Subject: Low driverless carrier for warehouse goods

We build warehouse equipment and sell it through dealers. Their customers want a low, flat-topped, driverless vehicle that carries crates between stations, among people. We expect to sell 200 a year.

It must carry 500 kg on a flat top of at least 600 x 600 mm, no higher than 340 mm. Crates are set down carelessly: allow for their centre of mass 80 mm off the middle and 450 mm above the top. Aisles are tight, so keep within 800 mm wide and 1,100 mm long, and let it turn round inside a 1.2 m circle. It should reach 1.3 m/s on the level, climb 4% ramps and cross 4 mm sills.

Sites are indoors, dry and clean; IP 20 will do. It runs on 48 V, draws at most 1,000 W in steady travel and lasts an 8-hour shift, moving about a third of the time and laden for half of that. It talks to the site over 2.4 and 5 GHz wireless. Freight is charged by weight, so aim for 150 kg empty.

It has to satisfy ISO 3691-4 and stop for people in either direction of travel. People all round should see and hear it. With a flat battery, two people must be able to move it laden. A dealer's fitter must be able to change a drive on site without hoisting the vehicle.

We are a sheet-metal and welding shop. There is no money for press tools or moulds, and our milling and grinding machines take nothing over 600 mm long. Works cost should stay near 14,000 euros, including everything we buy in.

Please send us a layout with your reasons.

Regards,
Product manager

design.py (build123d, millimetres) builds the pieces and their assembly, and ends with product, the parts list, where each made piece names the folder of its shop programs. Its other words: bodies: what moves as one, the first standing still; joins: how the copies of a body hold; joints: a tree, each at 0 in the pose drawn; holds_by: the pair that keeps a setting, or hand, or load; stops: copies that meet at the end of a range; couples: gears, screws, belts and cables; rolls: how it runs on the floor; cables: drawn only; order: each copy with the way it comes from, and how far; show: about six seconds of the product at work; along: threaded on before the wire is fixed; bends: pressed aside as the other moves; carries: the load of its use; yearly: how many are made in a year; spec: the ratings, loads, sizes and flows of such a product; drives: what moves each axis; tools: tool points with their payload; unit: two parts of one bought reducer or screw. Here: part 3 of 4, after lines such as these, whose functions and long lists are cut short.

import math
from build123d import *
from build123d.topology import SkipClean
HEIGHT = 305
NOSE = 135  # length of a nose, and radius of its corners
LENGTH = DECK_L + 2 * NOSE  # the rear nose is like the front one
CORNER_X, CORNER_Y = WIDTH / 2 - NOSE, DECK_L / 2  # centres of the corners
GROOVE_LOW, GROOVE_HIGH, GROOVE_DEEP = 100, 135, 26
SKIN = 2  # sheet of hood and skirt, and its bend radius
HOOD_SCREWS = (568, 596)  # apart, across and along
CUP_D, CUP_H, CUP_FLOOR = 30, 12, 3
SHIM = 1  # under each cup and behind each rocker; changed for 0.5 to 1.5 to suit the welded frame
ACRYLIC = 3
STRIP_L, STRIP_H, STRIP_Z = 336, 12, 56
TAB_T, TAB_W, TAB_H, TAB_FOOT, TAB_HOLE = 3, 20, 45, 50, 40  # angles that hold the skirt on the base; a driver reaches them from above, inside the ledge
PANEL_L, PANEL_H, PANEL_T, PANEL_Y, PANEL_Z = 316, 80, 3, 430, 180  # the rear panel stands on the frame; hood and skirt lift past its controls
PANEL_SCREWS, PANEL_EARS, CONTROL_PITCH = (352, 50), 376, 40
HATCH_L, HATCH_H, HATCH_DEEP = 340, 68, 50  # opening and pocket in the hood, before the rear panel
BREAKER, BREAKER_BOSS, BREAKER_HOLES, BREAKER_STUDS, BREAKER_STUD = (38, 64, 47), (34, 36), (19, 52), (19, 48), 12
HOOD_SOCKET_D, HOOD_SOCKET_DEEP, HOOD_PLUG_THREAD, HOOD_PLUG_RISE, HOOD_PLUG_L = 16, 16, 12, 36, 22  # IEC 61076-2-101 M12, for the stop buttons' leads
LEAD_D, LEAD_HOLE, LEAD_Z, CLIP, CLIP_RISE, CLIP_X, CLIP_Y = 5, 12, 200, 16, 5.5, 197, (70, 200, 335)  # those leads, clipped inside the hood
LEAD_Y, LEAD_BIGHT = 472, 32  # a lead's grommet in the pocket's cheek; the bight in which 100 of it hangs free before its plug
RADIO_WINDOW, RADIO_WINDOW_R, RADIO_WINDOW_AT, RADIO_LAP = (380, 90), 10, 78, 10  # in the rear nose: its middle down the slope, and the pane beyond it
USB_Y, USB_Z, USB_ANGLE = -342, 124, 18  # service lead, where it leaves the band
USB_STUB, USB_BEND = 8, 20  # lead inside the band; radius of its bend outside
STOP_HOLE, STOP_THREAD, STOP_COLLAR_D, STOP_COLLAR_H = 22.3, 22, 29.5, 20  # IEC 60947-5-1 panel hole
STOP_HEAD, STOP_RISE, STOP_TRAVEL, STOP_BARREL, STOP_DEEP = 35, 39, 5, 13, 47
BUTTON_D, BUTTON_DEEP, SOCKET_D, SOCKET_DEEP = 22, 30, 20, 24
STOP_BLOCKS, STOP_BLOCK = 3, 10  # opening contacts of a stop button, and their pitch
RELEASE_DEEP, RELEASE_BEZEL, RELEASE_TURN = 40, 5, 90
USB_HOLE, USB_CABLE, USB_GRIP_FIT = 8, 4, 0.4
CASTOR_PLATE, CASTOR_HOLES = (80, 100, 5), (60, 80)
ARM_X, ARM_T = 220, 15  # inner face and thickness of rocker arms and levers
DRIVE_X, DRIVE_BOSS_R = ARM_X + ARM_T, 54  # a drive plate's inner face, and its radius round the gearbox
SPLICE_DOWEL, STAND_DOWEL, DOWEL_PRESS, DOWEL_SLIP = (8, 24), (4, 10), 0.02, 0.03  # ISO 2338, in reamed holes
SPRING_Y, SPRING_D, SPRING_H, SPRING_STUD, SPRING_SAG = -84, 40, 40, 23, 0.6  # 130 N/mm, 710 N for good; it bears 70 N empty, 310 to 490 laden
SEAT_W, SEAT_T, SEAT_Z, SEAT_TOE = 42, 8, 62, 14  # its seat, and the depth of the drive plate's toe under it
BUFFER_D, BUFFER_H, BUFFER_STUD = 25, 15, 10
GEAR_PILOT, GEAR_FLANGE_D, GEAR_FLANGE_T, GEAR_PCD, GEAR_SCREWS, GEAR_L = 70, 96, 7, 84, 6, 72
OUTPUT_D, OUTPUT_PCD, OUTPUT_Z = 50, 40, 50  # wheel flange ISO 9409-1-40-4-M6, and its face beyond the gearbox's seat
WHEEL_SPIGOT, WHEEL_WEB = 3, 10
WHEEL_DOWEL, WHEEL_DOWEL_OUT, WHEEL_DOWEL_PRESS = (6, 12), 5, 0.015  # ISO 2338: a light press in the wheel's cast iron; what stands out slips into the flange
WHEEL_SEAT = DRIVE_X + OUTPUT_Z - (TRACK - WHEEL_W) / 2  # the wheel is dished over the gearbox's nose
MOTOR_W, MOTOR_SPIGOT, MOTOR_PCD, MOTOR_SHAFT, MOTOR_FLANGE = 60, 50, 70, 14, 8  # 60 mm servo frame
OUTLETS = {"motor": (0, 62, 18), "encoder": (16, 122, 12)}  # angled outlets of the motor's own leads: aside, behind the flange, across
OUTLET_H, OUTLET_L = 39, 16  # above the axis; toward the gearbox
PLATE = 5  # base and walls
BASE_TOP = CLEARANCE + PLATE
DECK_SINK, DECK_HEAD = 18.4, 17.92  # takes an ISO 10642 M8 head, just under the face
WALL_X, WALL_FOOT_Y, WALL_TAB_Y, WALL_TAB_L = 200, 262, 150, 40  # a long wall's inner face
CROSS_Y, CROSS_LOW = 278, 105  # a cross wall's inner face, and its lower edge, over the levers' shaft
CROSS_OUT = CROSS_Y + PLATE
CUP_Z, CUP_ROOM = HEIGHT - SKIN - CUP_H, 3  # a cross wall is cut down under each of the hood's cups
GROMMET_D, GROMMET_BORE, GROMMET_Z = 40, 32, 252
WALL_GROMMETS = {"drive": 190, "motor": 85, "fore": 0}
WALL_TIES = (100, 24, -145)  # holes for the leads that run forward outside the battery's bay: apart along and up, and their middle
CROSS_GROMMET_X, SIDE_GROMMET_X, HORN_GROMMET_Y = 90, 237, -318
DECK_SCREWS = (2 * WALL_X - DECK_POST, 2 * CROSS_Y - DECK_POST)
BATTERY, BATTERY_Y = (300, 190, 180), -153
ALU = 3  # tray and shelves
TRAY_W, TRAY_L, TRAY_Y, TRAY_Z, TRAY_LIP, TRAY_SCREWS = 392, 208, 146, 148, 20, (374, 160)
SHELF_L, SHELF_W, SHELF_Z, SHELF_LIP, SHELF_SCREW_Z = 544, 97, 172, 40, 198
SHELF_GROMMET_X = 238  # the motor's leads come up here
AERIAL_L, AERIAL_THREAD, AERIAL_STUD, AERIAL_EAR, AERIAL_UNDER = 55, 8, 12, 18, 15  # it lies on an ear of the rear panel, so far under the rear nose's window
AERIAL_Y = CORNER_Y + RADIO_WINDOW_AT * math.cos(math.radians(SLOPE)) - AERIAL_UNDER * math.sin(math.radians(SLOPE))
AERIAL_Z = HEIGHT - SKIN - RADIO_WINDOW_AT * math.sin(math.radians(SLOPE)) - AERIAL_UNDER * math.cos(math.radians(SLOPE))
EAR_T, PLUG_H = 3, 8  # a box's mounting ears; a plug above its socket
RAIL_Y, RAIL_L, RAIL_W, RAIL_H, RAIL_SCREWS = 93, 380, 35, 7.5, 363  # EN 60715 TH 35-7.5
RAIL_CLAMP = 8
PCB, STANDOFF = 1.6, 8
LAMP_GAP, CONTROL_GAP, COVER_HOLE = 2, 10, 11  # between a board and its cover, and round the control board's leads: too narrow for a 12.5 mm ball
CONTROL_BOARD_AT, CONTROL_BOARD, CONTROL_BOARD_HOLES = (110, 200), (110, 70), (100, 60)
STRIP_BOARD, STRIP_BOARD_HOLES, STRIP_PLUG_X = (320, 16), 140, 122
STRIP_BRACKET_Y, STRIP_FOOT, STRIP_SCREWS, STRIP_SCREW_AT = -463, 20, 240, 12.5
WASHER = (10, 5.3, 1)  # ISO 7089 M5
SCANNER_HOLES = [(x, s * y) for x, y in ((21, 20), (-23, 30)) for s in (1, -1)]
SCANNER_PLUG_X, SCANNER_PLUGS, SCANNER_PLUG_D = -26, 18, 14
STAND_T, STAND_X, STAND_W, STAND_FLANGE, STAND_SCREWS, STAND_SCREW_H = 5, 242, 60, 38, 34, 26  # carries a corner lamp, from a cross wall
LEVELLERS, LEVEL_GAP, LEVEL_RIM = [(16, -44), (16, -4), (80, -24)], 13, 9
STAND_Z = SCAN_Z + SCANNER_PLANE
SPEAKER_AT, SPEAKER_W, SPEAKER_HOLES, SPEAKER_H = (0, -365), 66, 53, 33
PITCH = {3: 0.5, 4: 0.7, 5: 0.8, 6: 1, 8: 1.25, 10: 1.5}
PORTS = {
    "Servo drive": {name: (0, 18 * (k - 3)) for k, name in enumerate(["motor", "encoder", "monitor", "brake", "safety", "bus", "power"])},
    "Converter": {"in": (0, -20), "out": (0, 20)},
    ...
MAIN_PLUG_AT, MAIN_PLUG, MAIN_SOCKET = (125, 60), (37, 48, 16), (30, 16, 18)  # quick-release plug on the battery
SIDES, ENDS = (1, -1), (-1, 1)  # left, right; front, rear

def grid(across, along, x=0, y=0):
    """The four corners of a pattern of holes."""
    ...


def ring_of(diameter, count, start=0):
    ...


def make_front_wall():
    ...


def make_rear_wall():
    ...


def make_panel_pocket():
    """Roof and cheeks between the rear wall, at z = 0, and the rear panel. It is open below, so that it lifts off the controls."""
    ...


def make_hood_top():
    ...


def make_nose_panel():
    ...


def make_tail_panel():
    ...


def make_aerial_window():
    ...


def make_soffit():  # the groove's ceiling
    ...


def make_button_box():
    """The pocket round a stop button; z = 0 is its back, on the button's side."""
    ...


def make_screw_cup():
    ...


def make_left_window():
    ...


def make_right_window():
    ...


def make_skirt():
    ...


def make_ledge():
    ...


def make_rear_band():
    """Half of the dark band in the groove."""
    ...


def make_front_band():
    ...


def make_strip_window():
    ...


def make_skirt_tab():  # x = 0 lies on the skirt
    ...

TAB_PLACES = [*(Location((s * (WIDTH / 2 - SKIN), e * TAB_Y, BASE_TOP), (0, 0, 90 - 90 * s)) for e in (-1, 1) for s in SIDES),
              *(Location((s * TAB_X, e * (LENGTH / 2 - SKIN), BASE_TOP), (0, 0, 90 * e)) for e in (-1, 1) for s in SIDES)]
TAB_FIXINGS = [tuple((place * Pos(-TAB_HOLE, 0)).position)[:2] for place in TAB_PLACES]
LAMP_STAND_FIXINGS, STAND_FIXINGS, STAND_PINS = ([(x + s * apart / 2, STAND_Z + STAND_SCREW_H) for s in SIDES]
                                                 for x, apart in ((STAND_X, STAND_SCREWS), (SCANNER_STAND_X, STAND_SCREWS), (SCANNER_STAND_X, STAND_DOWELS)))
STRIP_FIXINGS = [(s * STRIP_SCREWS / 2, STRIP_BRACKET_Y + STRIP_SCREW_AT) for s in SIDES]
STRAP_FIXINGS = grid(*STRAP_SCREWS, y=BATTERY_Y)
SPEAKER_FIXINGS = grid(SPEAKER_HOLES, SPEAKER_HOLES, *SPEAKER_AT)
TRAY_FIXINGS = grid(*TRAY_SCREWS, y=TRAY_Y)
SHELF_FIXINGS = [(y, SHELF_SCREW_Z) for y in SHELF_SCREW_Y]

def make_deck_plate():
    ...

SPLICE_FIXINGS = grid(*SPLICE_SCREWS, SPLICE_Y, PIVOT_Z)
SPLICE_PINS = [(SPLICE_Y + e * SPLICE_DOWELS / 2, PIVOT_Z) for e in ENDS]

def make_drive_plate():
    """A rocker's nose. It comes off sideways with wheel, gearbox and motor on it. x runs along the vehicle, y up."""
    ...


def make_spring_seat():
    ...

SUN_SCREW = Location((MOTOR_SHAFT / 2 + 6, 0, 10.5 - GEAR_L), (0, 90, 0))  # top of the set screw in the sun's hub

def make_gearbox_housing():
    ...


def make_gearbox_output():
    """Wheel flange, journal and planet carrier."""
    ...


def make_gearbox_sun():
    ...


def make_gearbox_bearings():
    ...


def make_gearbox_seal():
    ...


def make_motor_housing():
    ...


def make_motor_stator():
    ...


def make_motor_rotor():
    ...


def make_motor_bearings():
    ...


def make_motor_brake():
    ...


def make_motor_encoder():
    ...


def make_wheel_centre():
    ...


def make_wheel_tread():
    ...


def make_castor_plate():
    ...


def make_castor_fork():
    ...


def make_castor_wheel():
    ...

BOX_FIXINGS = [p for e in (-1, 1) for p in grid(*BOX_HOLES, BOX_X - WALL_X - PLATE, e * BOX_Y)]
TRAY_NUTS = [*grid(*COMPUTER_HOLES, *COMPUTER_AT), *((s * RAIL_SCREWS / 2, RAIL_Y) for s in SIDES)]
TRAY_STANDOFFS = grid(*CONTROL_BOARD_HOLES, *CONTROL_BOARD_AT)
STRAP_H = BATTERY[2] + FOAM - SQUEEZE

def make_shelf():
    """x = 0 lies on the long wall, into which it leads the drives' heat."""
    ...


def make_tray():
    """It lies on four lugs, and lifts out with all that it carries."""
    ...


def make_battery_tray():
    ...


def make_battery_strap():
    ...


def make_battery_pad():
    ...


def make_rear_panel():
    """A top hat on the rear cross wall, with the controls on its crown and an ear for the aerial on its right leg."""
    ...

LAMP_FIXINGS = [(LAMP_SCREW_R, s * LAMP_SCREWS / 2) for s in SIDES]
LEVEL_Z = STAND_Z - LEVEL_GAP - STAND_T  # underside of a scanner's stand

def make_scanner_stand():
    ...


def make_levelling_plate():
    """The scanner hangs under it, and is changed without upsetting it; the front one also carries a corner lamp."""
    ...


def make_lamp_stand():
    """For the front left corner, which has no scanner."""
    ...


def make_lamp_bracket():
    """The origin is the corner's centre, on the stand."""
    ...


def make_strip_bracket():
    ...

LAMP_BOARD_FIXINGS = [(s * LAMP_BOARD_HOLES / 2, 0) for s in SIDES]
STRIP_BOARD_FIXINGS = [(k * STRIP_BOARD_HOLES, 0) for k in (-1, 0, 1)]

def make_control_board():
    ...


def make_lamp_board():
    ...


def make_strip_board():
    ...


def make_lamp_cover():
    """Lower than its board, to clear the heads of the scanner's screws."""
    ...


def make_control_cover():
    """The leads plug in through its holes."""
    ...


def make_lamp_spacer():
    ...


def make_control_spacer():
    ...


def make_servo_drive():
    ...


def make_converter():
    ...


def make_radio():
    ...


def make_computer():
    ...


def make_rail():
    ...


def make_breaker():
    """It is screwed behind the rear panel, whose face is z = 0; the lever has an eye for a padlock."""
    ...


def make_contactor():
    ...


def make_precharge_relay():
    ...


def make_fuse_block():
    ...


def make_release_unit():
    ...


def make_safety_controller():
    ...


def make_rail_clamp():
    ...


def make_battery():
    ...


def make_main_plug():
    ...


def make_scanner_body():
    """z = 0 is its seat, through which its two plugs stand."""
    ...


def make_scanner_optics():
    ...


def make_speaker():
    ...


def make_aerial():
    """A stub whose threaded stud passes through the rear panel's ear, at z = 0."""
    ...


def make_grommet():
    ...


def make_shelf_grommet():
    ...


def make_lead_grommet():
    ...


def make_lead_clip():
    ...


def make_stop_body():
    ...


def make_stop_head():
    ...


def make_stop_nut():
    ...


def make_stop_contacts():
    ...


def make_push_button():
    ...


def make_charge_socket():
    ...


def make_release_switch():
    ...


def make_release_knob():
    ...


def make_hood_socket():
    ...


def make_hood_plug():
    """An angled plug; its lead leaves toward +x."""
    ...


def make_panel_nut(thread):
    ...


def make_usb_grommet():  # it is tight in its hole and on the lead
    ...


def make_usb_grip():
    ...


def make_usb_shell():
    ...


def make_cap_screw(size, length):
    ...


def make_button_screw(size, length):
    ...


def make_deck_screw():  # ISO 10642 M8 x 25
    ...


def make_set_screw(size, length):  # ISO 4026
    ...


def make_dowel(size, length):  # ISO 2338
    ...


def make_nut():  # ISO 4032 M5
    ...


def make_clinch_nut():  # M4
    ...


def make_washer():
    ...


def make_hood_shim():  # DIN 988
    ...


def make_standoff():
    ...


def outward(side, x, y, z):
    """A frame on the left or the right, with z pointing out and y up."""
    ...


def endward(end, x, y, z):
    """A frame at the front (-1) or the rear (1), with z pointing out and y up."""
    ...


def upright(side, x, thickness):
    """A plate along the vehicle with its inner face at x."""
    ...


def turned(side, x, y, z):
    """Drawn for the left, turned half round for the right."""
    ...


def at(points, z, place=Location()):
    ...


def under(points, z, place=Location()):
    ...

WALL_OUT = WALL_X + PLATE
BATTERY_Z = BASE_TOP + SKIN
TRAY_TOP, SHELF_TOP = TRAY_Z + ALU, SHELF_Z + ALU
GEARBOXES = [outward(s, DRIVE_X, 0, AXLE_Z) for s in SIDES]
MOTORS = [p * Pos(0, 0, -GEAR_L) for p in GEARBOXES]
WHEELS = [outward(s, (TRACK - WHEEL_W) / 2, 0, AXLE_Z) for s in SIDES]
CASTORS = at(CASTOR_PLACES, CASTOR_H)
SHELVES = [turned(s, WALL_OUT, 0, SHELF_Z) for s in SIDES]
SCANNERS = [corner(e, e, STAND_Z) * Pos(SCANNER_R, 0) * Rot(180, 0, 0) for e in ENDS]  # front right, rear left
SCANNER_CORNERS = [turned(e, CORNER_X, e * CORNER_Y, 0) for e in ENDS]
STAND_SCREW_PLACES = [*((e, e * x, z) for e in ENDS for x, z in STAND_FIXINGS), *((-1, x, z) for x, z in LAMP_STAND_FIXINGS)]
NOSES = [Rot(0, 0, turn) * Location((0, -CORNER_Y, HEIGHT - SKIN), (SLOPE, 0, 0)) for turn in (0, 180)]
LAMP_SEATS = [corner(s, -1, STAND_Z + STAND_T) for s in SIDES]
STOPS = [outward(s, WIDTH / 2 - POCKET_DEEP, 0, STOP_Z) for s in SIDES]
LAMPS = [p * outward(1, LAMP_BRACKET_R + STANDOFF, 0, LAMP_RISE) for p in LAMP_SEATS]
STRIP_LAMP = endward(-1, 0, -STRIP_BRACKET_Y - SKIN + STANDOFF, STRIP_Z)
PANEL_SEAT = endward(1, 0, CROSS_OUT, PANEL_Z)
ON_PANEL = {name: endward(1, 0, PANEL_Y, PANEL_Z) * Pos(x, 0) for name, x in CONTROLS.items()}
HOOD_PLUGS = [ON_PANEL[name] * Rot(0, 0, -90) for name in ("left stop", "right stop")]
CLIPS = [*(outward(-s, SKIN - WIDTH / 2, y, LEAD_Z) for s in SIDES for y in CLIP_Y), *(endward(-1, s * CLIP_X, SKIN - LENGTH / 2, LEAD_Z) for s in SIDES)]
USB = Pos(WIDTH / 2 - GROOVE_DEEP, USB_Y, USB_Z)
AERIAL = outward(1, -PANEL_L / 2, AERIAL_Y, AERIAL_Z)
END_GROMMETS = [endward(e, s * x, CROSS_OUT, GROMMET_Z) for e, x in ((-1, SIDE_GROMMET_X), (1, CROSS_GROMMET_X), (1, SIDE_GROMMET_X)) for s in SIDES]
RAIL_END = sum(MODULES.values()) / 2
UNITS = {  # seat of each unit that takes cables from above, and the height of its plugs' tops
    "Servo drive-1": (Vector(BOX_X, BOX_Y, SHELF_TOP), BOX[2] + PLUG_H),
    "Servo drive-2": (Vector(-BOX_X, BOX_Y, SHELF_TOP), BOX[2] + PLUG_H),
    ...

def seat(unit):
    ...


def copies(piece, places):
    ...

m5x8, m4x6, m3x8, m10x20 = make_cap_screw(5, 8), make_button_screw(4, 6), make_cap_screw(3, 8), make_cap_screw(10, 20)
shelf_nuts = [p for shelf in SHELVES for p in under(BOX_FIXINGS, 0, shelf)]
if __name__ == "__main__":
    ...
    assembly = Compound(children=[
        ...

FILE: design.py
        *copies(make_drive_plate(), [upright(s, DRIVE_X, ARM_T) for s in SIDES]),  # Drive plate

        *copies(make_spring_seat(), at([(s * (DRIVE_X + ARM_T - SEAT_W / 2), SPRING_Y) for s in SIDES], SEAT_Z)),  # Spring seat
        *copies(make_dowel(*SPLICE_DOWEL), [outward(s, ARM_X, y, z) for s in SIDES for y, z in SPLICE_PINS]),  # Drive plate dowel
        *copies(make_cap_screw(10, 30), [outward(s, DRIVE_X + ARM_T, y, z) for s in SIDES for y, z in SPLICE_FIXINGS]),  # Drive plate screw
        *copies(make_gearbox_housing(), GEARBOXES),  # Gearbox housing
        *copies(make_gearbox_bearings(), GEARBOXES),  # Gearbox bearings
        *copies(make_gearbox_seal(), GEARBOXES),  # Gearbox seal
        *copies(make_gearbox_sun(), GEARBOXES),  # Gearbox sun
        *copies(make_gearbox_output(), GEARBOXES),  # Gearbox output
        *copies(make_cap_screw(5, 20), [p for box in GEARBOXES for p in under(ring_of(GEAR_PCD, GEAR_SCREWS), -GEAR_FLANGE_T, box)]),  # Gearbox screw
        *copies(make_motor_housing(), MOTORS),  # Motor housing
        *copies(make_motor_stator(), MOTORS),  # Motor stator
        *copies(make_motor_bearings(), MOTORS),  # Motor bearings
        *copies(make_motor_rotor(), MOTORS),  # Motor rotor
        *copies(make_motor_brake(), MOTORS),  # Motor brake
        *copies(make_motor_encoder(), MOTORS),  # Motor encoder
        *copies(make_cap_screw(5, 16), [p for motor in MOTORS for p in under(ring_of(MOTOR_PCD, 4, 45), -MOTOR_FLANGE, motor)]),  # Motor screw
        *copies(make_set_screw(5, 6), [box * SUN_SCREW for box in GEARBOXES]),  # Sun screw
        *copies(make_dowel(*WHEEL_DOWEL), [box * Pos(0, OUTPUT_PCD / 2, OUTPUT_Z - WHEEL_DOWEL_OUT) for box in GEARBOXES]),  # Wheel dowel
        *copies(make_wheel_centre(), WHEELS),  # Wheel centre
        *copies(make_wheel_tread(), WHEELS),  # Wheel tread
        *copies(make_cap_screw(6, 20), [p for wheel in WHEELS for p in at(ring_of(OUTPUT_PCD, 4, 45), WHEEL_SEAT + WHEEL_WEB, wheel)]),  # Wheel screw
        *copies(make_castor_plate(), CASTORS),  # Castor plate
        *copies(make_castor_fork(), CASTORS),  # Castor fork
        *copies(make_castor_wheel(), CASTORS),  # Castor wheel
        *copies(make_cap_screw(8, 16), [p for castor in CASTORS for p in under(grid(*CASTOR_HOLES), -CASTOR_PLATE[2], castor)]),  # Castor screw
        Pos(*SPEAKER_AT, BASE_TOP) * make_speaker(),  # Loudspeaker-1
        *copies(m3x8, at(SPEAKER_FIXINGS, BASE_TOP + EAR_T)),  # Loudspeaker screw
        *copies(make_scanner_stand(), [p * Pos(0, 0, LEVEL_Z) for p in SCANNER_CORNERS]),  # Scanner stand
        *copies(make_dowel(*STAND_DOWEL), [endward(e, e * x, CROSS_Y, z) for e in ENDS for x, z in STAND_PINS]),  # Stand dowel
        *copies(make_levelling_plate(), [p * Pos(0, 0, STAND_Z) for p in SCANNER_CORNERS]),  # Levelling plate
        *copies(make_cap_screw(5, 25), [p for place in SCANNER_CORNERS for p in at(LEVELLERS, STAND_Z + STAND_T, place)]),  # Levelling screw
        *copies(make_nut(), [p for place in SCANNER_CORNERS for p in (*under(LEVELLERS, STAND_Z, place), *at(LEVELLERS, LEVEL_Z + STAND_T, place))]),  # Levelling nut
        Pos(CORNER_X, -CORNER_Y, STAND_Z) * make_lamp_stand(),  # Lamp stand-1
        *copies(make_scanner_body(), SCANNERS),  # Scanner body
        *copies(make_scanner_optics(), SCANNERS),  # Scanner optics
        *copies(make_cap_screw(5, 12), [p for scanner in SCANNERS for p in under(SCANNER_HOLES, -STAND_T, scanner)]),  # Scanner screw
        *copies(make_cap_screw(5, 10), [endward(e, x, CROSS_OUT + STAND_T, z) for e, x, z in STAND_SCREW_PLACES]),  # Stand screw
        Pos(0, STRIP_BRACKET_Y, BASE_TOP) * make_strip_bracket(),  # Strip bracket-1
        *copies(make_washer(), at(STRIP_FIXINGS, BASE_TOP + SKIN)),  # Strip bracket washer
        *copies(m5x8, at(STRIP_FIXINGS, BASE_TOP + SKIN + WASHER[2])),  # Strip bracket screw
        STRIP_LAMP * make_strip_board(),  # Strip lamp board-1
        *copies(make_lamp_bracket(), LAMP_SEATS),  # Lamp bracket
        *copies(m4x6, [p for lamp in LAMP_SEATS for p in at(LAMP_FIXINGS, SKIN, lamp)]),  # Lamp screw
        *copies(make_lamp_board(), LAMPS),  # Corner lamp board
        seat("Control board") * make_control_board(),  # Lamp control board-1
        *copies(make_standoff(), [*at(STRIP_BOARD_FIXINGS, -STANDOFF, STRIP_LAMP), *(p for lamp in LAMPS for p in at(LAMP_BOARD_FIXINGS, -STANDOFF, lamp)), *at(TRAY_STANDOFFS, TRAY_Z)]),  # Standoff
        *copies(m3x8, at(STRIP_BOARD_FIXINGS, PCB, STRIP_LAMP)),  # Board screw
        *copies(make_lamp_spacer(), [p for lamp in LAMPS for p in at(LAMP_BOARD_FIXINGS, PCB, lamp)]),  # Lamp spacer
        *copies(make_lamp_cover(), [lamp * Pos(0, 0, PCB + LAMP_GAP) for lamp in LAMPS]),  # Lamp cover
        *copies(make_cap_screw(3, 12), [p for lamp in LAMPS for p in at(LAMP_BOARD_FIXINGS, PCB + LAMP_GAP + ACRYLIC, lamp)]),  # Lamp cover screw
        *copies(make_control_spacer(), at(TRAY_STANDOFFS, TRAY_Z + STANDOFF + PCB)),  # Control spacer
        seat("Control board") * Pos(0, 0, PCB + CONTROL_GAP) * make_control_cover(),  # Control cover-1
        *copies(make_cap_screw(3, 20), at(TRAY_STANDOFFS, TRAY_Z + STANDOFF + PCB + CONTROL_GAP + ACRYLIC)),  # Control cover screw
        make_skirt(),  # Skirt-1
        Pos(0, 0, GROOVE_LOW) * make_ledge(),  # Ledge-1
        *copies(make_skirt_tab(), TAB_PLACES),  # Skirt tab
        *copies(make_button_screw(5, 8), at(TAB_FIXINGS, BASE_TOP + TAB_T)),  # Skirt screw
        endward(-1, 0, LENGTH / 2 - SKIN, STRIP_Z) * make_strip_window(),  # Strip window-1
        Pos(0, 0, GROOVE_LOW) * make_front_band(),  # Front band-1
        Location((0, 0, GROOVE_LOW), (0, 0, 180)) * make_rear_band(),  # Rear band-1
        USB * outward(1, 0, 0, 0) * make_usb_grommet(),  # USB grommet-1
        USB * make_usb_grip(),  # USB plug grip-1
        USB * make_usb_shell(),  # USB plug shell-1
        Pos(0, BATTERY_Y, BASE_TOP) * make_battery_tray(),  # Battery tray-1
        seat("Battery") * make_battery(),  # Battery-1
        seat("Battery") * Pos(*MAIN_PLUG_AT, BATTERY[2]) * make_main_plug(),  # Battery plug-1
        seat("Battery") * Pos(0, 0, STRAP_H) * make_battery_pad(),  # Battery pad-1
        seat("Battery") * make_battery_strap(),  # Battery strap-1
        *copies(make_washer(), at(STRAP_FIXINGS, BATTERY_Z + SKIN)),  # Strap washer
        *copies(make_cap_screw(5, 10), at(STRAP_FIXINGS, BATTERY_Z + SKIN + WASHER[2])),  # Strap screw
        Pos(0, TRAY_Y, TRAY_Z) * make_tray(),  # Tray-1
        *copies(m5x8, at(TRAY_FIXINGS, TRAY_TOP)),  # Tray screw
        *copies(make_shelf(), SHELVES),  # Shelf
        *copies(m5x8, [outward(s, WALL_OUT + ALU, y, z) for s in SIDES for y, z in SHELF_FIXINGS]),  # Shelf screw
        *copies(make_clinch_nut(), [*shelf_nuts, *under(TRAY_NUTS, TRAY_Z)]),  # Clinch nut
        *copies(make_servo_drive(), [seat("Servo drive-1"), seat("Servo drive-2")]),  # Servo drive
        seat("Converter") * make_converter(),  # Converter-1
        seat("Radio") * make_radio(),  # Radio-1
        seat("Computer") * make_computer(),  # Computer-1
        *copies(make_cap_screw(4, 8), [*(p for shelf in SHELVES for p in at(BOX_FIXINGS, ALU + EAR_T, shelf)), *at(TRAY_NUTS[:4], TRAY_TOP + EAR_T)]),  # Box screw
        Pos(0, RAIL_Y, TRAY_TOP) * make_rail(),  # Rail-1
        *copies(m4x6, at(TRAY_NUTS[4:], TRAY_TOP + 1)),  # Rail screw
        seat("Contactor") * make_contactor(),  # Contactor-1
        seat("Precharge relay") * make_precharge_relay(),  # Precharge relay-1
        seat("Fuse block") * make_fuse_block(),  # Fuse block-1
        seat("Release unit") * make_release_unit(),  # Release unit-1
        seat("Safety controller") * make_safety_controller(),  # Safety controller-1
        *copies(make_rail_clamp(), at([(s * (RAIL_END + RAIL_CLAMP / 2), RAIL_Y) for s in SIDES], TRAY_TOP + RAIL_H)),  # Rail clamp
        *copies(make_grommet(), [*(outward(s, WALL_OUT, y, GROMMET_Z) for s in SIDES for y in WALL_GROMMETS.values()), *END_GROMMETS, outward(1, WALL_OUT, HORN_GROMMET_Y, GROMMET_Z)]),  # Grommet
        *copies(make_shelf_grommet(), at([(s * SHELF_GROMMET_X, 0) for s in SIDES], SHELF_TOP)),  # Shelf grommet
        AERIAL * make_aerial(),  # Aerial-1
        AERIAL * make_panel_nut(AERIAL_THREAD),  # Aerial nut-1
        Pos(0, 0, HEIGHT - SKIN) * make_deck_plate(),  # Deck plate-1
        *copies(make_deck_screw(), at(grid(*DECK_SCREWS), HEIGHT - SKIN - (DECK_SINK - DECK_HEAD) / 2)),  # Deck screw
        *copies(make_hood_shim(), at(grid(*HOOD_SCREWS), CUP_Z - SHIM)),  # Hood shim
        make_hood_top(),  # Hood top-1
        *copies(make_screw_cup(), at(grid(*HOOD_SCREWS), CUP_Z)),  # Screw cup
        *copies(m10x20, at(grid(*HOOD_SCREWS), CUP_Z + CUP_FLOOR)),  # Hood screw
        *copies(make_button_box(), STOPS),  # Button box
        Pos(0, -CORNER_Y) * make_front_wall(),  # Front wall-1
        Location((0, CORNER_Y, 0), (0, 0, 180)) * make_rear_wall(),  # Rear wall-1
        NOSES[0] * make_nose_panel(),  # Nose panel-1
        NOSES[1] * make_tail_panel(),  # Tail panel-1
        NOSES[1] * Pos(0, -RADIO_WINDOW_AT) * make_aerial_window(),  # Aerial window-1
        endward(1, 0, LENGTH / 2 - SKIN, PANEL_Z) * make_panel_pocket(),  # Panel pocket-1
        Pos(0, 0, GROOVE_HIGH) * make_soffit(),  # Soffit-1
        *copies(make_lead_grommet(), [outward(s, HATCH_L / 2 + SKIN, LEAD_Y, LEAD_Z) for s in SIDES]),  # Lead grommet
        *copies(make_lead_clip(), CLIPS),  # Lead clip
        Pos(CORNER_X, -CORNER_Y) * make_left_window(),  # Left window-1
        Pos(-CORNER_X, -CORNER_Y) * make_right_window(),  # Right window-1
        *copies(make_stop_body(), STOPS),  # Stop button body
        *copies(make_stop_head(), STOPS),  # Stop button head
        *copies(make_stop_nut(), STOPS),  # Stop button nut
        *copies(make_stop_contacts(), STOPS),  # Stop button contacts
        PANEL_SEAT * make_rear_panel(),  # Rear panel-1
        *copies(m5x8, at(grid(*PANEL_SCREWS), PANEL_T, PANEL_SEAT)),  # Panel screw
        ON_PANEL["breaker"] * make_breaker(),  # Breaker-1
        *copies(m3x8, at(grid(*BREAKER_HOLES), 0, ON_PANEL["breaker"])),  # Breaker screw
        ON_PANEL["power"] * make_push_button(),  # Power button-1
        ON_PANEL["reset"] * make_push_button(),  # Reset button-1
        ON_PANEL["release"] * make_release_switch(),  # Release switch-1
        ON_PANEL["release"] * make_release_knob(),  # Release knob-1
        *copies(make_panel_nut(BUTTON_D), [ON_PANEL[name] for name in ("power", "reset", "release")]),  # Button nut
        ON_PANEL["charge"] * make_charge_socket(),  # Charge socket-1
        ON_PANEL["charge"] * make_panel_nut(SOCKET_D),  # Socket nut-1
        *copies(make_hood_socket(), HOOD_PLUGS),  # Hood socket
        *copies(make_panel_nut(HOOD_SOCKET_D), HOOD_PLUGS),  # Hood socket nut
        *copies(make_hood_plug(), HOOD_PLUGS),  # Hood plug
    ])


# ================================================================ harness
CABLE_BEND, GROMMET_RUN, GROMMET_SEAT = 3.6, 26, 10  # bend radius in diameters; straight each side of a grommet; a cable's place in it
BLACK, RED, GREY, GREEN, YELLOW, ORANGE = (f"{colour} rubber" for colour in ("black", "red", "grey", "green", "yellow", "orange"))
STRIP_DROP, STRIP_RUN_Y = (50, -350), -445  # the leads to loudspeaker and strip lamp run taut, behind the scanner's field and between the castors
SERVICE_TURN, STOP_TERMINAL = 18, (0, 0.15 - STOP_BLOCKS * STOP_BLOCK / 2, -38)
SHELF_SEATS = {"motor": (5, -2), "encoder": (-6, 9)}  # of the left motor's leads in their shelf's grommet
COAX_X = 216  # the aerial's lead runs back along the right long wall
LEFT, RIGHT, FRONT, REAR = 1, -1, -1, 1
UP = Vector(0, 0, 1)


def cable(d, finish, *runs, hangs_to=()):
    """A cable along the corners of its runs, each rounded as far as the straights beside it allow. From there it may hang free to points on another body."""
    corners = [Vector(p) for run in runs for p in run]
    ways = [(b - a).normalized() for a, b in zip(corners, corners[1:])]
    halves = [0, *(math.tan(math.radians(a.get_angle(b)) / 2) for a, b in zip(ways, ways[1:])), 0]
    room = [((b - a).length - 0.5) / max(p + q, 1e-6) for a, b, p, q in zip(corners, corners[1:], halves, halves[1:])]
    points = [(corners[0], ways[0])]
    for k in range(1, len(ways)):
        back = min(CABLE_BEND * d, room[k - 1], room[k]) * halves[k]
        points += [(corners[k] - ways[k - 1] * back, ways[k - 1]), (corners[k] + ways[k] * back, ways[k])] if back > 0.1 else []
    through = [["frame", list(p), list(way)] for p, way in (*points, (corners[-1], ways[-1]))] + list(hangs_to)
    return {"d": d, "finish": finish, "through": through}


def leave(unit, name, level, pin=0):
    """Up from a unit's plug to the level at which the cable runs."""
    origin, high = UNITS[unit]
    plug = origin + Vector(*PORTS[unit.split("-")[0]][name], high) + Vector(pin, 0, 0)
    return [plug, Vector(plug.X, plug.Y, level)]


def reach(unit, name, level):
    return leave(unit, name, level)[::-1]


def pass_through(place, seat_number):
    """Out of the frame's bay through a grommet."""
    x, y = [(0, 0), *ring_of(2 * GROMMET_SEAT, 6)][seat_number]
    return [(place * Pos(x, y, z)).position for z in (-GROMMET_RUN, GROMMET_RUN)]


def side_way(side, name, seat_number):
    return pass_through(outward(side, WALL_X + PLATE / 2, WALL_GROMMETS[name], GROMMET_Z), seat_number)


def end_way(end, x, seat_number):
    return pass_through(endward(end, x, CROSS_Y + PLATE / 2, GROMMET_Z), seat_number)


def panel_way(side, seat_number):
    return end_way(REAR, side * CROSS_GROMMET_X, seat_number)


def front_way(side, first, second):
    """To the front nose along the outside of a long wall, so that nothing crosses the battery."""
    return [*side_way(side, "fore", first), *end_way(FRONT, side * SIDE_GROMMET_X, second)]


def nose_way(first, second):
    """Forward on the left, then in through that long wall's end."""
    *run, out = front_way(LEFT, first, second)
    y = HORN_GROMMET_Y + SIDE_GROMMET_X - out.X
    return [*run, (out.X, y, out.Z), (WALL_X - GROMMET_RUN, y, out.Z)]


def rear_way(first, second):
    return [*side_way(LEFT, "drive", first), *end_way(REAR, SIDE_GROMMET_X, second)]


def into(place, straight):
    """The last straight, down a frame's z to its origin."""
    return [(place * Pos(0, 0, straight)).position, place.position]


def down_to(point, level):
    return [Vector(point.X, point.Y, level), point]


def motor_lead(d, finish, side, name, level, low):
    """From its plug on the servo drive down through the shelf, then in a free bow through the long wall's arch and along the gearbox to its outlet."""
    aside, behind_flange, _ = OUTLETS[name]
    on_rocker = [(MOTORS[side < 0] * Pos(aside, OUTLET_H, z)).position for z in (0, OUTLET_L - behind_flange)]
    in_shelf = (turned(side, SHELF_GROMMET_X, 0, SHELF_Z) * Pos(*SHELF_SEATS[name])).position
    return cable(d, finish, leave(f"Servo drive-{1 + (side < 0)}", name, level), down_to(in_shelf, low),
                 hangs_to=[["left rocker" if side == LEFT else "right rocker", list(p), [-side, 0, 0]] for p in on_rocker])


def to_aerial(level):
    socket = AERIAL * Pos(0, 0, -AERIAL_STUD)
    return [(-COAX_X, WALL_TIES[2], level), (-COAX_X, WALL_GROMMETS["drive"], level), *end_way(REAR, -SIDE_GROMMET_X, 0), (-SIDE_GROMMET_X, AERIAL_Y, AERIAL_Z), socket.position]


def to_scanner(end, plug, level):
    return down_to((SCANNERS[end > 0] * Pos(SCANNER_PLUG_X, plug * SCANNER_PLUGS / 2, -STAND_T - PLUG_H)).position, level)


def to_lamp(side, level):
    back, plug = into(LAMPS[side < 0] * Rot(180, 0, 0), 36)
    return [*down_to(back, level), plug]


def to_speaker(side, level):
    return down_to(Vector(SPEAKER_AT[0] + side * 8, SPEAKER_AT[1], BASE_TOP + SPEAKER_H), level)


def to_strip(level):
    plug = (STRIP_LAMP * Pos(STRIP_PLUG_X, 0)).position
    return [*down_to(Vector(*STRIP_DROP, STRIP_Z), level), (STRIP_DROP[0], STRIP_RUN_Y, STRIP_Z), (plug.X, STRIP_RUN_Y, STRIP_Z), plug]


def to_service(level):
    end = (USB * Pos(-USB_STUB, 0, 0)).position
    return [(SIDE_GROMMET_X + SERVICE_TURN, USB_Y, level), *down_to(end - Vector(SERVICE_TURN, 0, 0), level), end]


def from_battery(pole, level):
    face = UNITS["Battery"][0] + Vector(MAIN_PLUG_AT[0] + pole * MAIN_PLUG[0] / 4, MAIN_PLUG_AT[1] + MAIN_PLUG[1] / 2, BATTERY[2] + MAIN_PLUG[2] / 2)
    return [face, face + Vector(0, 16, 0), Vector(face.X, face.Y + 100, level)]


def behind(control, deep, straight, x=0, y=0):
    """Into the back of a control on the rear panel."""
    return into(ON_PANEL[control] * Pos(x, y, -deep) * Rot(180, 0, 0), straight)


def to_breaker(pole, top, straight):
    return behind("breaker", PANEL_T + BREAKER[2] + BREAKER_STUD, straight, -pole * BREAKER_STUDS[0] / 2, top * BREAKER_STUDS[1] / 2)


def hood_lead(side):
    """From a stop button under its pocket, through the clips along the hood's wall and the cheek's grommet, and in a bight over the soffit up into its plug."""
    terminal, plug = (STOPS[side < 0] * Pos(STOP_TERMINAL)).position, (HOOD_PLUGS[side < 0] * Pos(HOOD_PLUG_L, 0, HOOD_PLUG_RISE)).position
    radius, low, outer = NOSE - SKIN - CLIP_RISE, plug.Z - LEAD_BIGHT / 2, plug.X + side * LEAD_BIGHT
    bend = [(side * (CORNER_X + x), CORNER_Y + y, LEAD_Z) for x, y in ring_of(2 * radius, 24)[:7]]
    return [*down_to(terminal, LEAD_Z)[::-1], (bend[0][0], terminal.Y, LEAD_Z), *bend, (side * (CLIP_X - CLIP / 2), bend[-1][1], LEAD_Z), (side * (CLIP_X - 1.5 * CLIP), LEAD_Y, LEAD_Z),
            (outer, LEAD_Y, LEAD_Z), (outer, LEAD_Y, low), *down_to(plug, low)]


# 48 V, 25 A rated and 65 A for 2 s: battery (own fuse and BMS, 60 A and 100 A peak), quick-release plug, 6 mm2 cores, and on the rear panel
#   the two-pole 50 A breaker, which is the main switch: it is reset, and locked off, with the load on.
# 48 V drives: breaker, contactor, a 25 A fuse for each drive (2.5 mm2; 10.5 A rated, 30 A for 2 s); 0 V returns through the fuse block.
#   The precharge relay has a lead to each side of the contactor's main contact, and bridges it with 47 ohms for 0.5 s before it closes:
#   1.1 A at first, and the drives' 2 mF are then within 0.3 V of the battery.
# 48 V logic, 4 A: ahead of the contactor, fuse, converter.
# 24 V, 8 A, from the converter, each load fused: computer 2 A, safety controller with scanners, brakes and coils 3 A, radio 0.5 A, lamps 1 A,
#   release unit 0.2 A, and the logic of both drives 0.8 A (two more cores in each power cable), so that encoders and bus stay alive through any stop.
# Each motor has two high-flex leads of its own, which plug into its drive outside the long wall and come out with it: three phases, earth and the
#   24 V brake pair in one, the safety encoder in the other. A passive tap at that plug takes sine and cosine on to the safety controller's speed monitor.
# Each drive: CANopen from the computer; stop request, safe torque off and the brake's 24 V on one cable from the safety controller.
# Stop buttons (two of the three opening contacts of each), scanners (OSSD pairs and supply) and reset go to the safety controller. Every stop is of
#   category 1: the drives ramp down at 1.3 m/s2, or as fast as 32 N m a wheel allows, into the battery; the ramp is watched, and torque goes off and the
#   brakes close at standstill. A scanner leaves the contactor closed; a stop button or a fault opens it afterwards. The brakes stop the vehicle only
#   if ramp or supply fails. From 1.47 m/s a stop takes 0.83 m on the level and 1.31 m laden down 5%; the protective field, 1.9 m, is sized for the latter.
#   In travel it gains and loses speed at 0.5 m/s2, and takes ramps at 0.8 m/s. The speed monitor holds curves to 0.3 m/s2 (7.2 m at full speed); a side lifts at 1.8.
# Brake release, hold to run: while the spring-return switch on the rear panel is held, the release unit feeds both brakes from its own cells (0.6 A),
#   through diodes at the drives' brake terminals, also with the battery flat or the breaker off. That feed runs through the switch and the third contact
#   of each stop button in series: letting go, or either button, closes the brakes. The switch's opening contact calls a stop and holds torque off,
#   and the safety controller, when it has power, inhibits the unit above 0.3 m/s.
# The charging socket and the power button go to the battery's BMS, which keeps the socket dead until a charger answers.
#   The socket's pilot contacts go to the safety controller, which holds torque off while a plug is in.
# The computer has CAN to the BMS (charge, temperature, faults), RS-485 to the lamp control board, and Ethernet to safety controller (state, field sets), scanners and radio.
# The lamp control board drives three lamps, and the loudspeaker with 3 W from a full bridge.
# Only the stop buttons ride on the hood. Their leads are clipped in it and plug into the rear panel from outside, so it lifts off with nothing attached.
# Each bundle is tied to the holes beside its grommet; the service lead parts at a coupler in the nose. Ties and coupler aren't drawn
HARNESS = [
    cable(5.5, RED, from_battery(1, 276), panel_way(LEFT, 5), to_breaker(1, 1, 44)),
    cable(5.5, BLACK, from_battery(-1, 260), panel_way(LEFT, 0), to_breaker(-1, 1, 40)),
    cable(5.5, RED, leave("Contactor", "in", 226), panel_way(LEFT, 6), to_breaker(1, -1, 40)),
    cable(5.5, BLACK, leave("Fuse block", "0 V", 254), panel_way(LEFT, 3), to_breaker(-1, -1, 16)),
    cable(2.5, RED, leave("Contactor", "logic", 252), reach("Fuse block", "logic", 252)),
    cable(5.5, RED, leave("Contactor", "out", 232), reach("Fuse block", "48 V", 232)),
    cable(2.5, RED, leave("Contactor", "feed", 222), reach("Precharge relay", "feed", 222)),
    cable(2.5, RED, leave("Contactor", "bypass", 222), reach("Precharge relay", "bypass", 222)),
    cable(8, BLACK, leave("Fuse block", "left drive", 230), side_way(LEFT, "drive", 3), reach("Servo drive-1", "power", 268)),
    cable(8, BLACK, leave("Fuse block", "right drive", 242), side_way(RIGHT, "drive", 4), reach("Servo drive-2", "power", 254)),
    cable(5, BLACK, leave("Fuse block", "converter", 254), side_way(LEFT, "fore", 1), reach("Converter", "in", 232)),
    cable(6, BLACK, leave("Fuse block", "24 V", 280), side_way(LEFT, "fore", 0), reach("Converter", "out", 290)),
    cable(4, BLACK, leave("Fuse block", "radio", 270), side_way(RIGHT, "fore", 5), reach("Radio", "power", 244)),
    cable(4, BLACK, leave("Fuse block", "lamps", 258), reach("Control board", "power", 258)),
    cable(4, BLACK, leave("Fuse block", "computer", 224), reach("Computer", "power", 224)),
    cable(4, BLACK, leave("Fuse block", "safety", 290), reach("Safety controller", "power", 290)),
    cable(4, BLACK, leave("Fuse block", "release", 236), reach("Release unit", "power", 236)),
    motor_lead(8, ORANGE, LEFT, "motor", 258, 202),
    motor_lead(8, ORANGE, RIGHT, "motor", 258, 202),
    motor_lead(6, GREEN, LEFT, "encoder", 270, 214),
    motor_lead(6, GREEN, RIGHT, "encoder", 270, 214),
    cable(5, GREEN, leave("Safety controller", "left encoder", 244), side_way(LEFT, "motor", 1), reach("Servo drive-1", "monitor", 240)),
    cable(5, GREEN, leave("Safety controller", "right encoder", 230), side_way(RIGHT, "motor", 5), reach("Servo drive-2", "monitor", 240)),
    cable(5, YELLOW, leave("Safety controller", "left drive", 230), side_way(LEFT, "drive", 5), reach("Servo drive-1", "safety", 238)),
    cable(5, YELLOW, leave("Safety controller", "right drive", 228), side_way(RIGHT, "drive", 0), reach("Servo drive-2", "safety", 272)),
    cable(5, GREY, leave("Computer", "left drive", 224), side_way(LEFT, "drive", 0), reach("Servo drive-1", "bus", 260)),
    cable(5, GREY, leave("Computer", "right drive", 220), side_way(RIGHT, "drive", 5), reach("Servo drive-2", "bus", 228)),

    cable(4, BLACK, leave("Release unit", "left drive", 258), side_way(LEFT, "drive", 6), reach("Servo drive-1", "brake", 276)),
    cable(4, BLACK, leave("Release unit", "right drive", 250), side_way(RIGHT, "drive", 6), reach("Servo drive-2", "brake", 234)),
    cable(4, BLACK, leave("Release unit", "switch", 258), panel_way(RIGHT, 4), behind("release", RELEASE_DEEP, 36, y=5)),
    cable(4, YELLOW, leave("Safety controller", "release", 264), panel_way(RIGHT, 0), behind("release", RELEASE_DEEP, 52, y=-5)),
    cable(3, YELLOW, leave("Safety controller", "inhibit", 252), reach("Release unit", "inhibit", 252)),
    cable(4, BLACK, leave("Release unit", "left stop", 232), [(*CONTROL_BOARD_AT, 220)], panel_way(LEFT, 4), behind("left stop", HOOD_SOCKET_DEEP, 40, y=-4)),
    cable(4, BLACK, leave("Release unit", "right stop", 236), panel_way(RIGHT, 6), behind("right stop", HOOD_SOCKET_DEEP, 64, y=-4)),
    cable(LEAD_D, YELLOW, leave("Safety controller", "left stop", 228), panel_way(LEFT, 2), behind("left stop", HOOD_SOCKET_DEEP, 20, y=3)),
    cable(LEAD_D, YELLOW, leave("Safety controller", "right stop", 232), panel_way(RIGHT, 1), behind("right stop", HOOD_SOCKET_DEEP, 64, y=3)),
    cable(LEAD_D, YELLOW, hood_lead(LEFT)),
    cable(LEAD_D, YELLOW, hood_lead(RIGHT)),
    cable(4, YELLOW, leave("Safety controller", "coil", 278), reach("Contactor", "coil", 278)),
    cable(4, YELLOW, leave("Safety controller", "precharge", 224), reach("Precharge relay", "coil", 248)),
    cable(4, YELLOW, leave("Safety controller", "reset", 270), panel_way(RIGHT, 5), behind("reset", BUTTON_DEEP, 52)),
    cable(4, YELLOW, leave("Safety controller", "pilot", 228), panel_way(RIGHT, 3), behind("charge", SOCKET_DEEP, 76, x=5)),
    cable(5, YELLOW, leave("Safety controller", "front scanner", 260), front_way(RIGHT, 1, 1), to_scanner(FRONT, 1, 200)),
    cable(5, YELLOW, leave("Safety controller", "rear scanner", 290), rear_way(2, 4), to_scanner(REAR, 1, 200)),
    cable(5, GREEN, leave("Computer", "front scanner", 290), front_way(RIGHT, 2, 3), to_scanner(FRONT, -1, 218)),
    cable(5, GREEN, leave("Computer", "rear scanner", 228), rear_way(1, 6), to_scanner(REAR, -1, 200)),
    cable(5, GREEN, leave("Computer", "safety", 232), reach("Safety controller", "net", 232)),
    cable(5, GREEN, leave("Computer", "radio", 264), side_way(RIGHT, "fore", 4), reach("Radio", "net", 248)),
    cable(5, GREY, leave("Computer", "battery", 232), reach("Battery", "bus", 272)),
    cable(4, GREY, leave("Computer", "lamps", 222), reach("Control board", "bus", 222)),
    cable(USB_CABLE, GREY, leave("Computer", "service", 222), front_way(LEFT, 4, 0), to_service(186)),
    cable(3, BLACK, leave("Radio", "aerial", 252), to_aerial(282)),
    cable(4, GREY, leave("Control board", "left lamp", 232), front_way(LEFT, 3, 4), to_lamp(LEFT, 228)),
    cable(4, GREY, leave("Control board", "right lamp", 246), front_way(RIGHT, 6, 4), to_lamp(RIGHT, 230)),
    cable(4, GREY, leave("Control board", "strip", 214), nose_way(5, 5), to_strip(110)),
    cable(1.8, RED, leave("Control board", "speaker", 284, pin=-1.25), nose_way(2, 2), to_speaker(RIGHT, 110)),
    cable(1.8, BLACK, leave("Control board", "speaker", 270, pin=1.25), nose_way(6, 1), to_speaker(LEFT, 110)),
    cable(7, BLACK, leave("Battery", "charge", 274), panel_way(LEFT, 1), behind("charge", SOCKET_DEEP, 56, x=-4)),
    cable(4, GREY, leave("Battery", "switch", 288), panel_way(RIGHT, 2), behind("power", BUTTON_DEEP, 32)),
]


# ================================================================ product
def made(folder, material, finish):
    return {"folder": folder, "material": material, "finish": finish}


def bought(name, material, finish, grams, *threads):
    return {"bought": name, "material": material, "finish": finish, "grams": grams, **({"threads": list(threads)} if threads else {})}


def thread(size, start, end, x=0, y=0, male=False, pitch=None):
    return {"male": male, "d": size, "pitch": pitch or PITCH[size], "from": [x, y, start], "to": [x, y, end]}


def named(piece, first, last=None):
    """Copies 1 to first, or first to last."""
    return [f"{piece}-{k}" for k in (range(first, last + 1) if last else range(1, first + 1))]


def joined(how, copy, *others):
    return [[copy, other, how] for other in others]


def put(pieces, way, travel):
    return {"put": [pieces] if isinstance(pieces, str) else pieces, "from": list(way), "travel": travel}


def put_by(pieces, *moves):
    return {"put": [pieces] if isinstance(pieces, str) else pieces, "path": [list(move) for move in moves]}


def group(name, first, *steps):
    return {"group": name, "steps": [{"put": [first] if isinstance(first, str) else first}, *steps]}


X, Y, DOWN = Vector(1, 0, 0), Vector(0, 1, 0), -UP
STEEL, STRONG_STEEL, SHEET, ALUMINIUM = "mild steel S235", "structural steel S355", "steel DC01", "aluminium 5052-H32"
BODY_PAINT, FRAME_PAINT, ZINC, BLUE = "#141312 paint", "#2b2d30 paint", "zinc steel", "#0b5a78 plastic"
MOTOR = "brushless servo motor 60 mm 48 V 400 W 3000 rpm 1.27 N m, with 24 V 2 N m spring brake and PL d sine-cosine safety encoder, 1024 lines, two flying leads with plugs"
GEARBOX = "planetary wheel gearbox 16:1, two stages, flange output ISO 9409-1-40-4-M6 on two taper roller bearings 32006, 60 N m peak, 6 kN radial"
WHEEL = "drive wheel 150 x 50, polyurethane 93 Shore A on cast iron, 500 kg"
CASTOR = "low swivel castor 75 x 42, 97 high, plate 100 x 80, 300 kg"
SCANNER = "safety laser scanner 80 x 80 x 80, 24 V 8 W, 270 degrees, 3 m protective field, two OSSD pairs"
RELEASE = "selector switch 22 mm, two positions, spring return, 1 NO + 1 NC, 24 V 2 A, brake release"
STOP = "emergency stop button 22 mm, 35 mm head, twist release, 3 NC, 24 V 3 A"
USB_LEAD = "USB-A service lead 5 V, moulded plug"
SIDE_NAMES = ("left", "right")
CASTOR_NAMES = [f"{end} {side}" for end in ("front", "rear") for side in SIDE_NAMES]
GEARBOX_PARTS = ("Gearbox housing", "Gearbox bearings", "Gearbox seal", "Gearbox sun", "Gearbox output")
MOTOR_PARTS = ("Motor housing", "Motor stator", "Motor bearings", "Motor rotor", "Motor brake", "Motor encoder")
CASTOR_PARTS = ("Castor plate", "Castor fork", "Castor wheel")
LAMP_WAYS = [p.x_axis.direction for p in LAMP_SEATS]


def unit(parts, number):
    return [f"{part}-{number}" for part in parts]


def share(piece, each, number):
    """The copies that belong to the first, second ... of like assemblies."""
    return named(piece, each * (number - 1) + 1, each * number)


def arm_steps(arm, n, out, *last):
    """A rocker arm or a lever, onto the nth end of the pivot shafts."""
    return [group(f"arm {n}", arm, put(f"Rocker hub-{n}", -out, 60), put(f"Castor pad-{n}", -out, 40), put(f"Bush-{2 * n - 1}", -out, 100), put(f"Bush-{2 * n}", out, 40), *last),
            put(f"Pivot shim-{n}", out, 130), put(f"@arm {n}", out, 240), put(f"Pivot cap-{n}", out, 80), put(f"Pivot screw-{n}", out, 90)]


def drive_steps(n, out):
    return [group(f"drive {n}", f"Drive plate-{n}", put(f"Spring seat-{n}", UP, 80),
                  put(unit(GEARBOX_PARTS, n), -out, 120), put(share("Gearbox screw", GEAR_SCREWS, n), -out, 100),
                  put(unit(MOTOR_PARTS, n), -out, 60), put(share("Motor screw", 4, n), -out, 150), put(f"Sun screw-{n}", UP.cross(out), 40),
                  group(f"wheel {n}", unit(("Wheel centre", "Wheel tread"), n), put(f"Wheel dowel-{n}", -out, 60)),
                  put(f"@wheel {n}", out, 60), put(share("Wheel screw", 4, n), out, 70)),
            put(f"@drive {n}", out, 330), put(share("Drive plate screw", 4, n), out, 120)]


def castor_steps(n):
    """The fork is swivelled aside for the driver."""
    screws = share("Castor screw", 4, n)
    return [put(unit(CASTOR_PARTS, n), DOWN, 110), *(put_by(screws[k::2], DOWN * 18, X * s * 12, DOWN * 110) for k, s in enumerate(SIDES))]


def shelf_steps(n, out, boxes):
    return [group(f"shelf {n}", f"Shelf-{n}", put(share("Clinch nut", 8, n), DOWN, 20), put(f"Shelf grommet-{n}", UP, 60), put(boxes, UP, 60), put(share("Box screw", 8, n), UP, 60)),
            put(f"@shelf {n}", out, 150), put(share("Shelf screw", 4, n), out, 150)]


def scanner_steps(n, out):
    return [group(f"scanner {n}", f"Levelling plate-{n}", put(share("Levelling screw", 3, n), UP, 40),
                  put(share("Levelling nut", 3, 2 * n - 1), DOWN, 30), put(share("Levelling nut", 3, 2 * n), DOWN, 30), put(f"Scanner stand-{n}", DOWN, 70),
                  put(unit(("Scanner body", "Scanner optics"), n), DOWN, 40), put(share("Scanner screw", 4, n), UP, 50)),
            put(share("Stand dowel", 2, n), out, 200), put(f"@scanner {n}", out, 200), put(share("Stand screw", 2, n), out, 200)]


def lamp_steps(n, way):
    return [group(f"lamp {n}", f"Lamp bracket-{n}", put(named("Standoff", 2 + 2 * n, 3 + 2 * n), way, 60),
                  put(f"Corner lamp board-{n}", way, 50), put(share("Lamp spacer", 2, n), way, 50), put(f"Lamp cover-{n}", way, 50), put(share("Lamp cover screw", 2, n), way, 50)),
            put(f"@lamp {n}", UP, 130), put(share("Lamp screw", 2, n), UP, 130)]


def stop_steps(n, out):
    return [put(unit(("Stop button body", "Stop button head"), n), out, 70), put_by(f"Stop button nut-{n}", -out * 30, DOWN * 150), put_by(f"Stop button contacts-{n}", -out * 20, DOWN * 150)]


product = {
    "name": "Warehouse transfer AGV, 500 kg",
    "yearly": 200,
    "pieces": {
        **{name: made(name.lower().replace(" ", "_"), STEEL, FRAME_PAINT) for name in (
            "Base plate", "Cross wall", "Long wall", "Deck post", "Hood post", "Pivot boss", "Stop bracket", "Stop beam", "Tray lug", "Rocker arm", "Castor lever", "Rocker hub",
            "Drive plate", "Spring seat", "Scanner stand", "Levelling plate", "Lamp stand")},
        "Castor pad": made("castor_pad", STRONG_STEEL, FRAME_PAINT),
        **{name: made(name.lower().replace(" ", "_"), SHEET, BODY_PAINT) for name in (
            "Hood top", "Nose panel", "Tail panel", "Front wall", "Rear wall", "Soffit", "Button box", "Skirt", "Ledge", "Rear panel", "Panel pocket")},
        **{name: made(name.lower().replace(" ", "_"), SHEET, ZINC) for name in ("Lamp bracket", "Strip bracket")},
        **{name: made(name.lower().replace(" ", "_"), SHEET, FRAME_PAINT) for name in ("Battery tray", "Battery strap")},
        "Screw cup": made("screw_cup", STEEL, BODY_PAINT),
        "Skirt tab": made("skirt_tab", STEEL, BODY_PAINT),
        "Pivot shaft": made("pivot_shaft", "steel C45", "steel C45"),
        "Pivot cap": made("pivot_cap", "free-cutting steel 11SMnPb30", ZINC),
        "Deck plate": made("deck_plate", ALUMINIUM, ALUMINIUM),
        "Tray": made("tray", ALUMINIUM, ALUMINIUM),
        "Shelf": made("shelf", ALUMINIUM, ALUMINIUM),
        "Battery pad": made("battery_pad", "foam", "black foam"),
        "Front band": made("front_band", "acrylic", "#070707 plastic"),
        "Rear band": made("rear_band", "acrylic", "#070707 plastic"),
        "Aerial window": made("aerial_window", "acrylic", "#070707 plastic"),
        "Left window": made("left_window", "acrylic", BLUE),
        "Right window": made("right_window", "acrylic", BLUE),
        "Strip window": made("strip_window", "acrylic", BLUE),
        "Lamp control board": made("lamp_control_board", "FR4", "green plastic"),
        "Corner lamp board": made("corner_lamp_board", "FR4", "white plastic"),
        "Strip lamp board": made("strip_lamp_board", "FR4", "white plastic"),
        "Lamp cover": made("lamp_cover", "acrylic", "#dfe6ea plastic"),
        "Control cover": made("control_cover", "acrylic", "#dfe6ea plastic"),
        "Lamp spacer": bought("spacer sleeve 3.2 x 6 x 2", "PA6", "black plastic", 0.05),
        "Control spacer": bought("spacer sleeve 3.2 x 6 x 10", "PA6", "black plastic", 0.23),

        "Motor housing": bought(MOTOR, "aluminium 6063-T6", "black paint", 400),
        "Motor stator": bought(MOTOR, "electrical steel M400-50A", "copper", 480),
        "Motor bearings": bought(MOTOR, "bearing steel 100Cr6", "steel", 90),
        "Motor rotor": bought(MOTOR, "steel C45", "steel", 380),
        "Motor brake": bought(MOTOR, STEEL, "black paint", 420),
        "Motor encoder": bought(MOTOR, "PA6-GF30", "black plastic", 110),
        "Gearbox housing": bought(GEARBOX, "alloy steel 42CrMo4", "blackened steel", 1350, *(thread(5, -GEAR_L, 12 - GEAR_L, x, y) for x, y in ring_of(MOTOR_PCD, 4, 45))),
        "Gearbox bearings": bought(GEARBOX, "bearing steel 100Cr6", "steel", 365),
        "Gearbox seal": bought(GEARBOX, "rubber NBR", "black rubber", 12),
        "Gearbox sun": bought(GEARBOX, "case-hardening steel 16MnCr5", "steel", 90,
                              {"male": False, "d": 5, "pitch": PITCH[5], "from": list(SUN_SCREW.position), "to": list((SUN_SCREW * Pos(0, 0, -6)).position)}),
        "Gearbox output": bought(GEARBOX, "alloy steel 42CrMo4", "steel", 790, *(thread(6, OUTPUT_Z, OUTPUT_Z - 11.5, x, y) for x, y in ring_of(OUTPUT_PCD, 4, 45))),
        "Wheel centre": bought(WHEEL, "cast iron", "dark grey paint", 2100),
        "Wheel tread": bought(WHEEL, "TPU", "#b5471d plastic", 310),
        "Castor plate": bought(CASTOR, STEEL, ZINC, 450),
        "Castor fork": bought(CASTOR, STEEL, ZINC, 560),
        "Castor wheel": bought(CASTOR, "PA6", "#b5471d plastic", 420),
        "Bush": bought("flanged sintered bush 25 x 32 x 20, flange 39 x 3.5", "sintered bronze", "bronze", 50),
        "Buffer": bought("rubber bump stop 25 x 15, type D, 70 Shore A, stud M6 x 10", "rubber NR", "black rubber", 16, thread(6, 0, -BUFFER_STUD, male=True)),
        "Rubber spring": bought("rubber buffer 40 x 40, type D, 55 Shore A, 130 N/mm, stud M8 x 23", "rubber NR", "black rubber", 80, thread(8, 0, -SPRING_STUD, male=True)),
        "Pivot shim": bought("shim ring 25 x 35 x 1, steel, DIN 988", SHEET, "steel", 3.7),
        "Hood shim": bought("shim ring 10 x 16 x 1, steel, DIN 988", SHEET, "steel", 1),

        "Battery": bought("LiFePO4 battery pack 48 V 30 Ah with BMS 60 A, 100 A peak, cell protection, thermistors, fuse, CAN and two handles", SHEET, "#27405c paint", 17000),
        "Battery plug": bought("two-pole quick-release battery plug 50 A", "PC", "grey plastic", 45),
        "Breaker": bought("panel-mount DC circuit breaker, two poles, 50 A 80 V, lockable lever", "PA6-GF30 V0", "white plastic", 240,
                          *(thread(3, -PANEL_T, -PANEL_T - 7, x, y) for x, y in grid(*BREAKER_HOLES))),
        "Contactor": bought("DC contactor 63 A, coil 24 V 4 W with diode, mirror contact", "PA6-GF30 V0", "grey plastic", 380),
        "Precharge relay": bought("precharge relay 60 V 6 A with 47 ohm 10 W resistor, coil 24 V with diode", "PA6 V0", "grey plastic", 80),
        "Fuse block": bought("fused distribution block 48 V and 24 V, ten 58 V blade fuses 1 to 25 A, 0 V bar", "PA6 V0", "dark grey plastic", 260),
        "Release unit": bought("buffer module 24 V 1.1 Ah LiFePO4 with charger, cell protection, thermistor, inhibit input and two 1 A outputs behind an outside contact loop", "PC V0", "grey plastic", 420),
        "Safety controller": bought("safety controller 24 V 6 W, PL d, with Ethernet and a sine-cosine speed monitor for two axes", "PC V0", "yellow plastic", 480),
        "Rail": bought("mounting rail EN 60715 TH 35-7.5, 380 long", "galvanised steel DX51D", ZINC, 133),
        "Rail clamp": bought("screw end clamp for 35 mm rail", "PA6", "grey plastic", 10),
        "Servo drive": bought("servo drive 48 V 18 A, 50 A peak, 24 V logic supply, CANopen, safe stop 1, safe torque off, brake output, passive encoder tap", "aluminium 6063-T6", "black paint", 480),
        "Converter": bought("DC-DC converter 48 V to 24 V 200 W", "aluminium 6063-T6", "aluminium", 520),
        "Radio": bought("dual-band wireless client 24 V 6 W", "aluminium 6063-T6", "#33506e paint", 330),
        "Computer": bought("fanless navigation computer 24 V 25 W with gyroscope, CAN, biased RS-485, USB and Ethernet", "aluminium 6063-T6", "dark grey paint", 1100),
        "Scanner body": bought(SCANNER, "aluminium A380", "yellow paint", 480, *(thread(5, 0, 9, x, y) for x, y in SCANNER_HOLES)),
        "Scanner optics": bought(SCANNER, "PC", "black plastic", 120),
        "Loudspeaker": bought("loudspeaker 66 mm 8 ohm 5 W", "ABS", "black plastic", 130),
        "Aerial": bought("dual-band stub aerial 2.4 and 5 GHz with bulkhead socket M8", "ABS", "black plastic", 14, thread(AERIAL_THREAD, 0, -AERIAL_STUD, male=True, pitch=0.75)),
        "Aerial nut": bought("panel nut M8 x 0.75", "brass C360", "chrome", 1.4, thread(AERIAL_THREAD, -PANEL_T, -PANEL_T - 3, pitch=0.75)),
        "Grommet": bought("rubber grommet for a 40 mm hole, 40 x 32, 5 mm panel", "rubber", "black rubber", 8),
        "Shelf grommet": bought("rubber grommet for a 40 mm hole, 40 x 32, 3 mm panel", "rubber", "black rubber", 7),
        "Lead grommet": bought("rubber grommet for a 12 mm hole, 12 x 8, 2 mm panel", "rubber", "black rubber", 1),
        "Lead clip": bought("self-adhesive cable clip for 5 mm", "PA6", "black plastic", 1),
        "Stop button body": bought(STOP, "PA6-GF30", "yellow plastic", 22, thread(STOP_THREAD, 0, -STOP_BARREL, male=True, pitch=1.5)),
        "Stop button head": bought(STOP, "PC", "#d5231a plastic", 14),
        "Stop button nut": bought(STOP, "PA6-GF30", "black plastic", 3, thread(STOP_THREAD, -SKIN, -SKIN - 6, pitch=1.5)),
        "Stop button contacts": bought(STOP, "PA6", "dark grey plastic", 28),
        "Power button": bought("push button 22 mm, 24 V 2 A, power", "stainless steel 304", "stainless steel", 35, thread(BUTTON_D, 0, -16, male=True, pitch=1)),
        "Reset button": bought("push button 22 mm, 24 V 2 A, reset", "stainless steel 304", "stainless steel", 35, thread(BUTTON_D, 0, -16, male=True, pitch=1)),
        "Release switch": bought(RELEASE, "PA6-GF30", "black plastic", 28, thread(BUTTON_D, 0, -16, male=True, pitch=1)),
        "Release knob": bought(RELEASE, "PA6", "black plastic", 4),
        "Button nut": bought("panel nut M22 x 1", "brass C360", "chrome", 4, thread(BUTTON_D, -PANEL_T, -PANEL_T - 3, pitch=1)),
        "Charge socket": bought("charging socket, two poles 58 V 20 A and two pilot contacts, M20", "PA6-GF30", "black plastic", 18, thread(SOCKET_D, 0, -SOCKET_DEEP, male=True, pitch=1)),
        "Socket nut": bought("panel nut M20 x 1", "brass C360", "chrome", 3.6, thread(SOCKET_D, -PANEL_T, -PANEL_T - 3, pitch=1)),
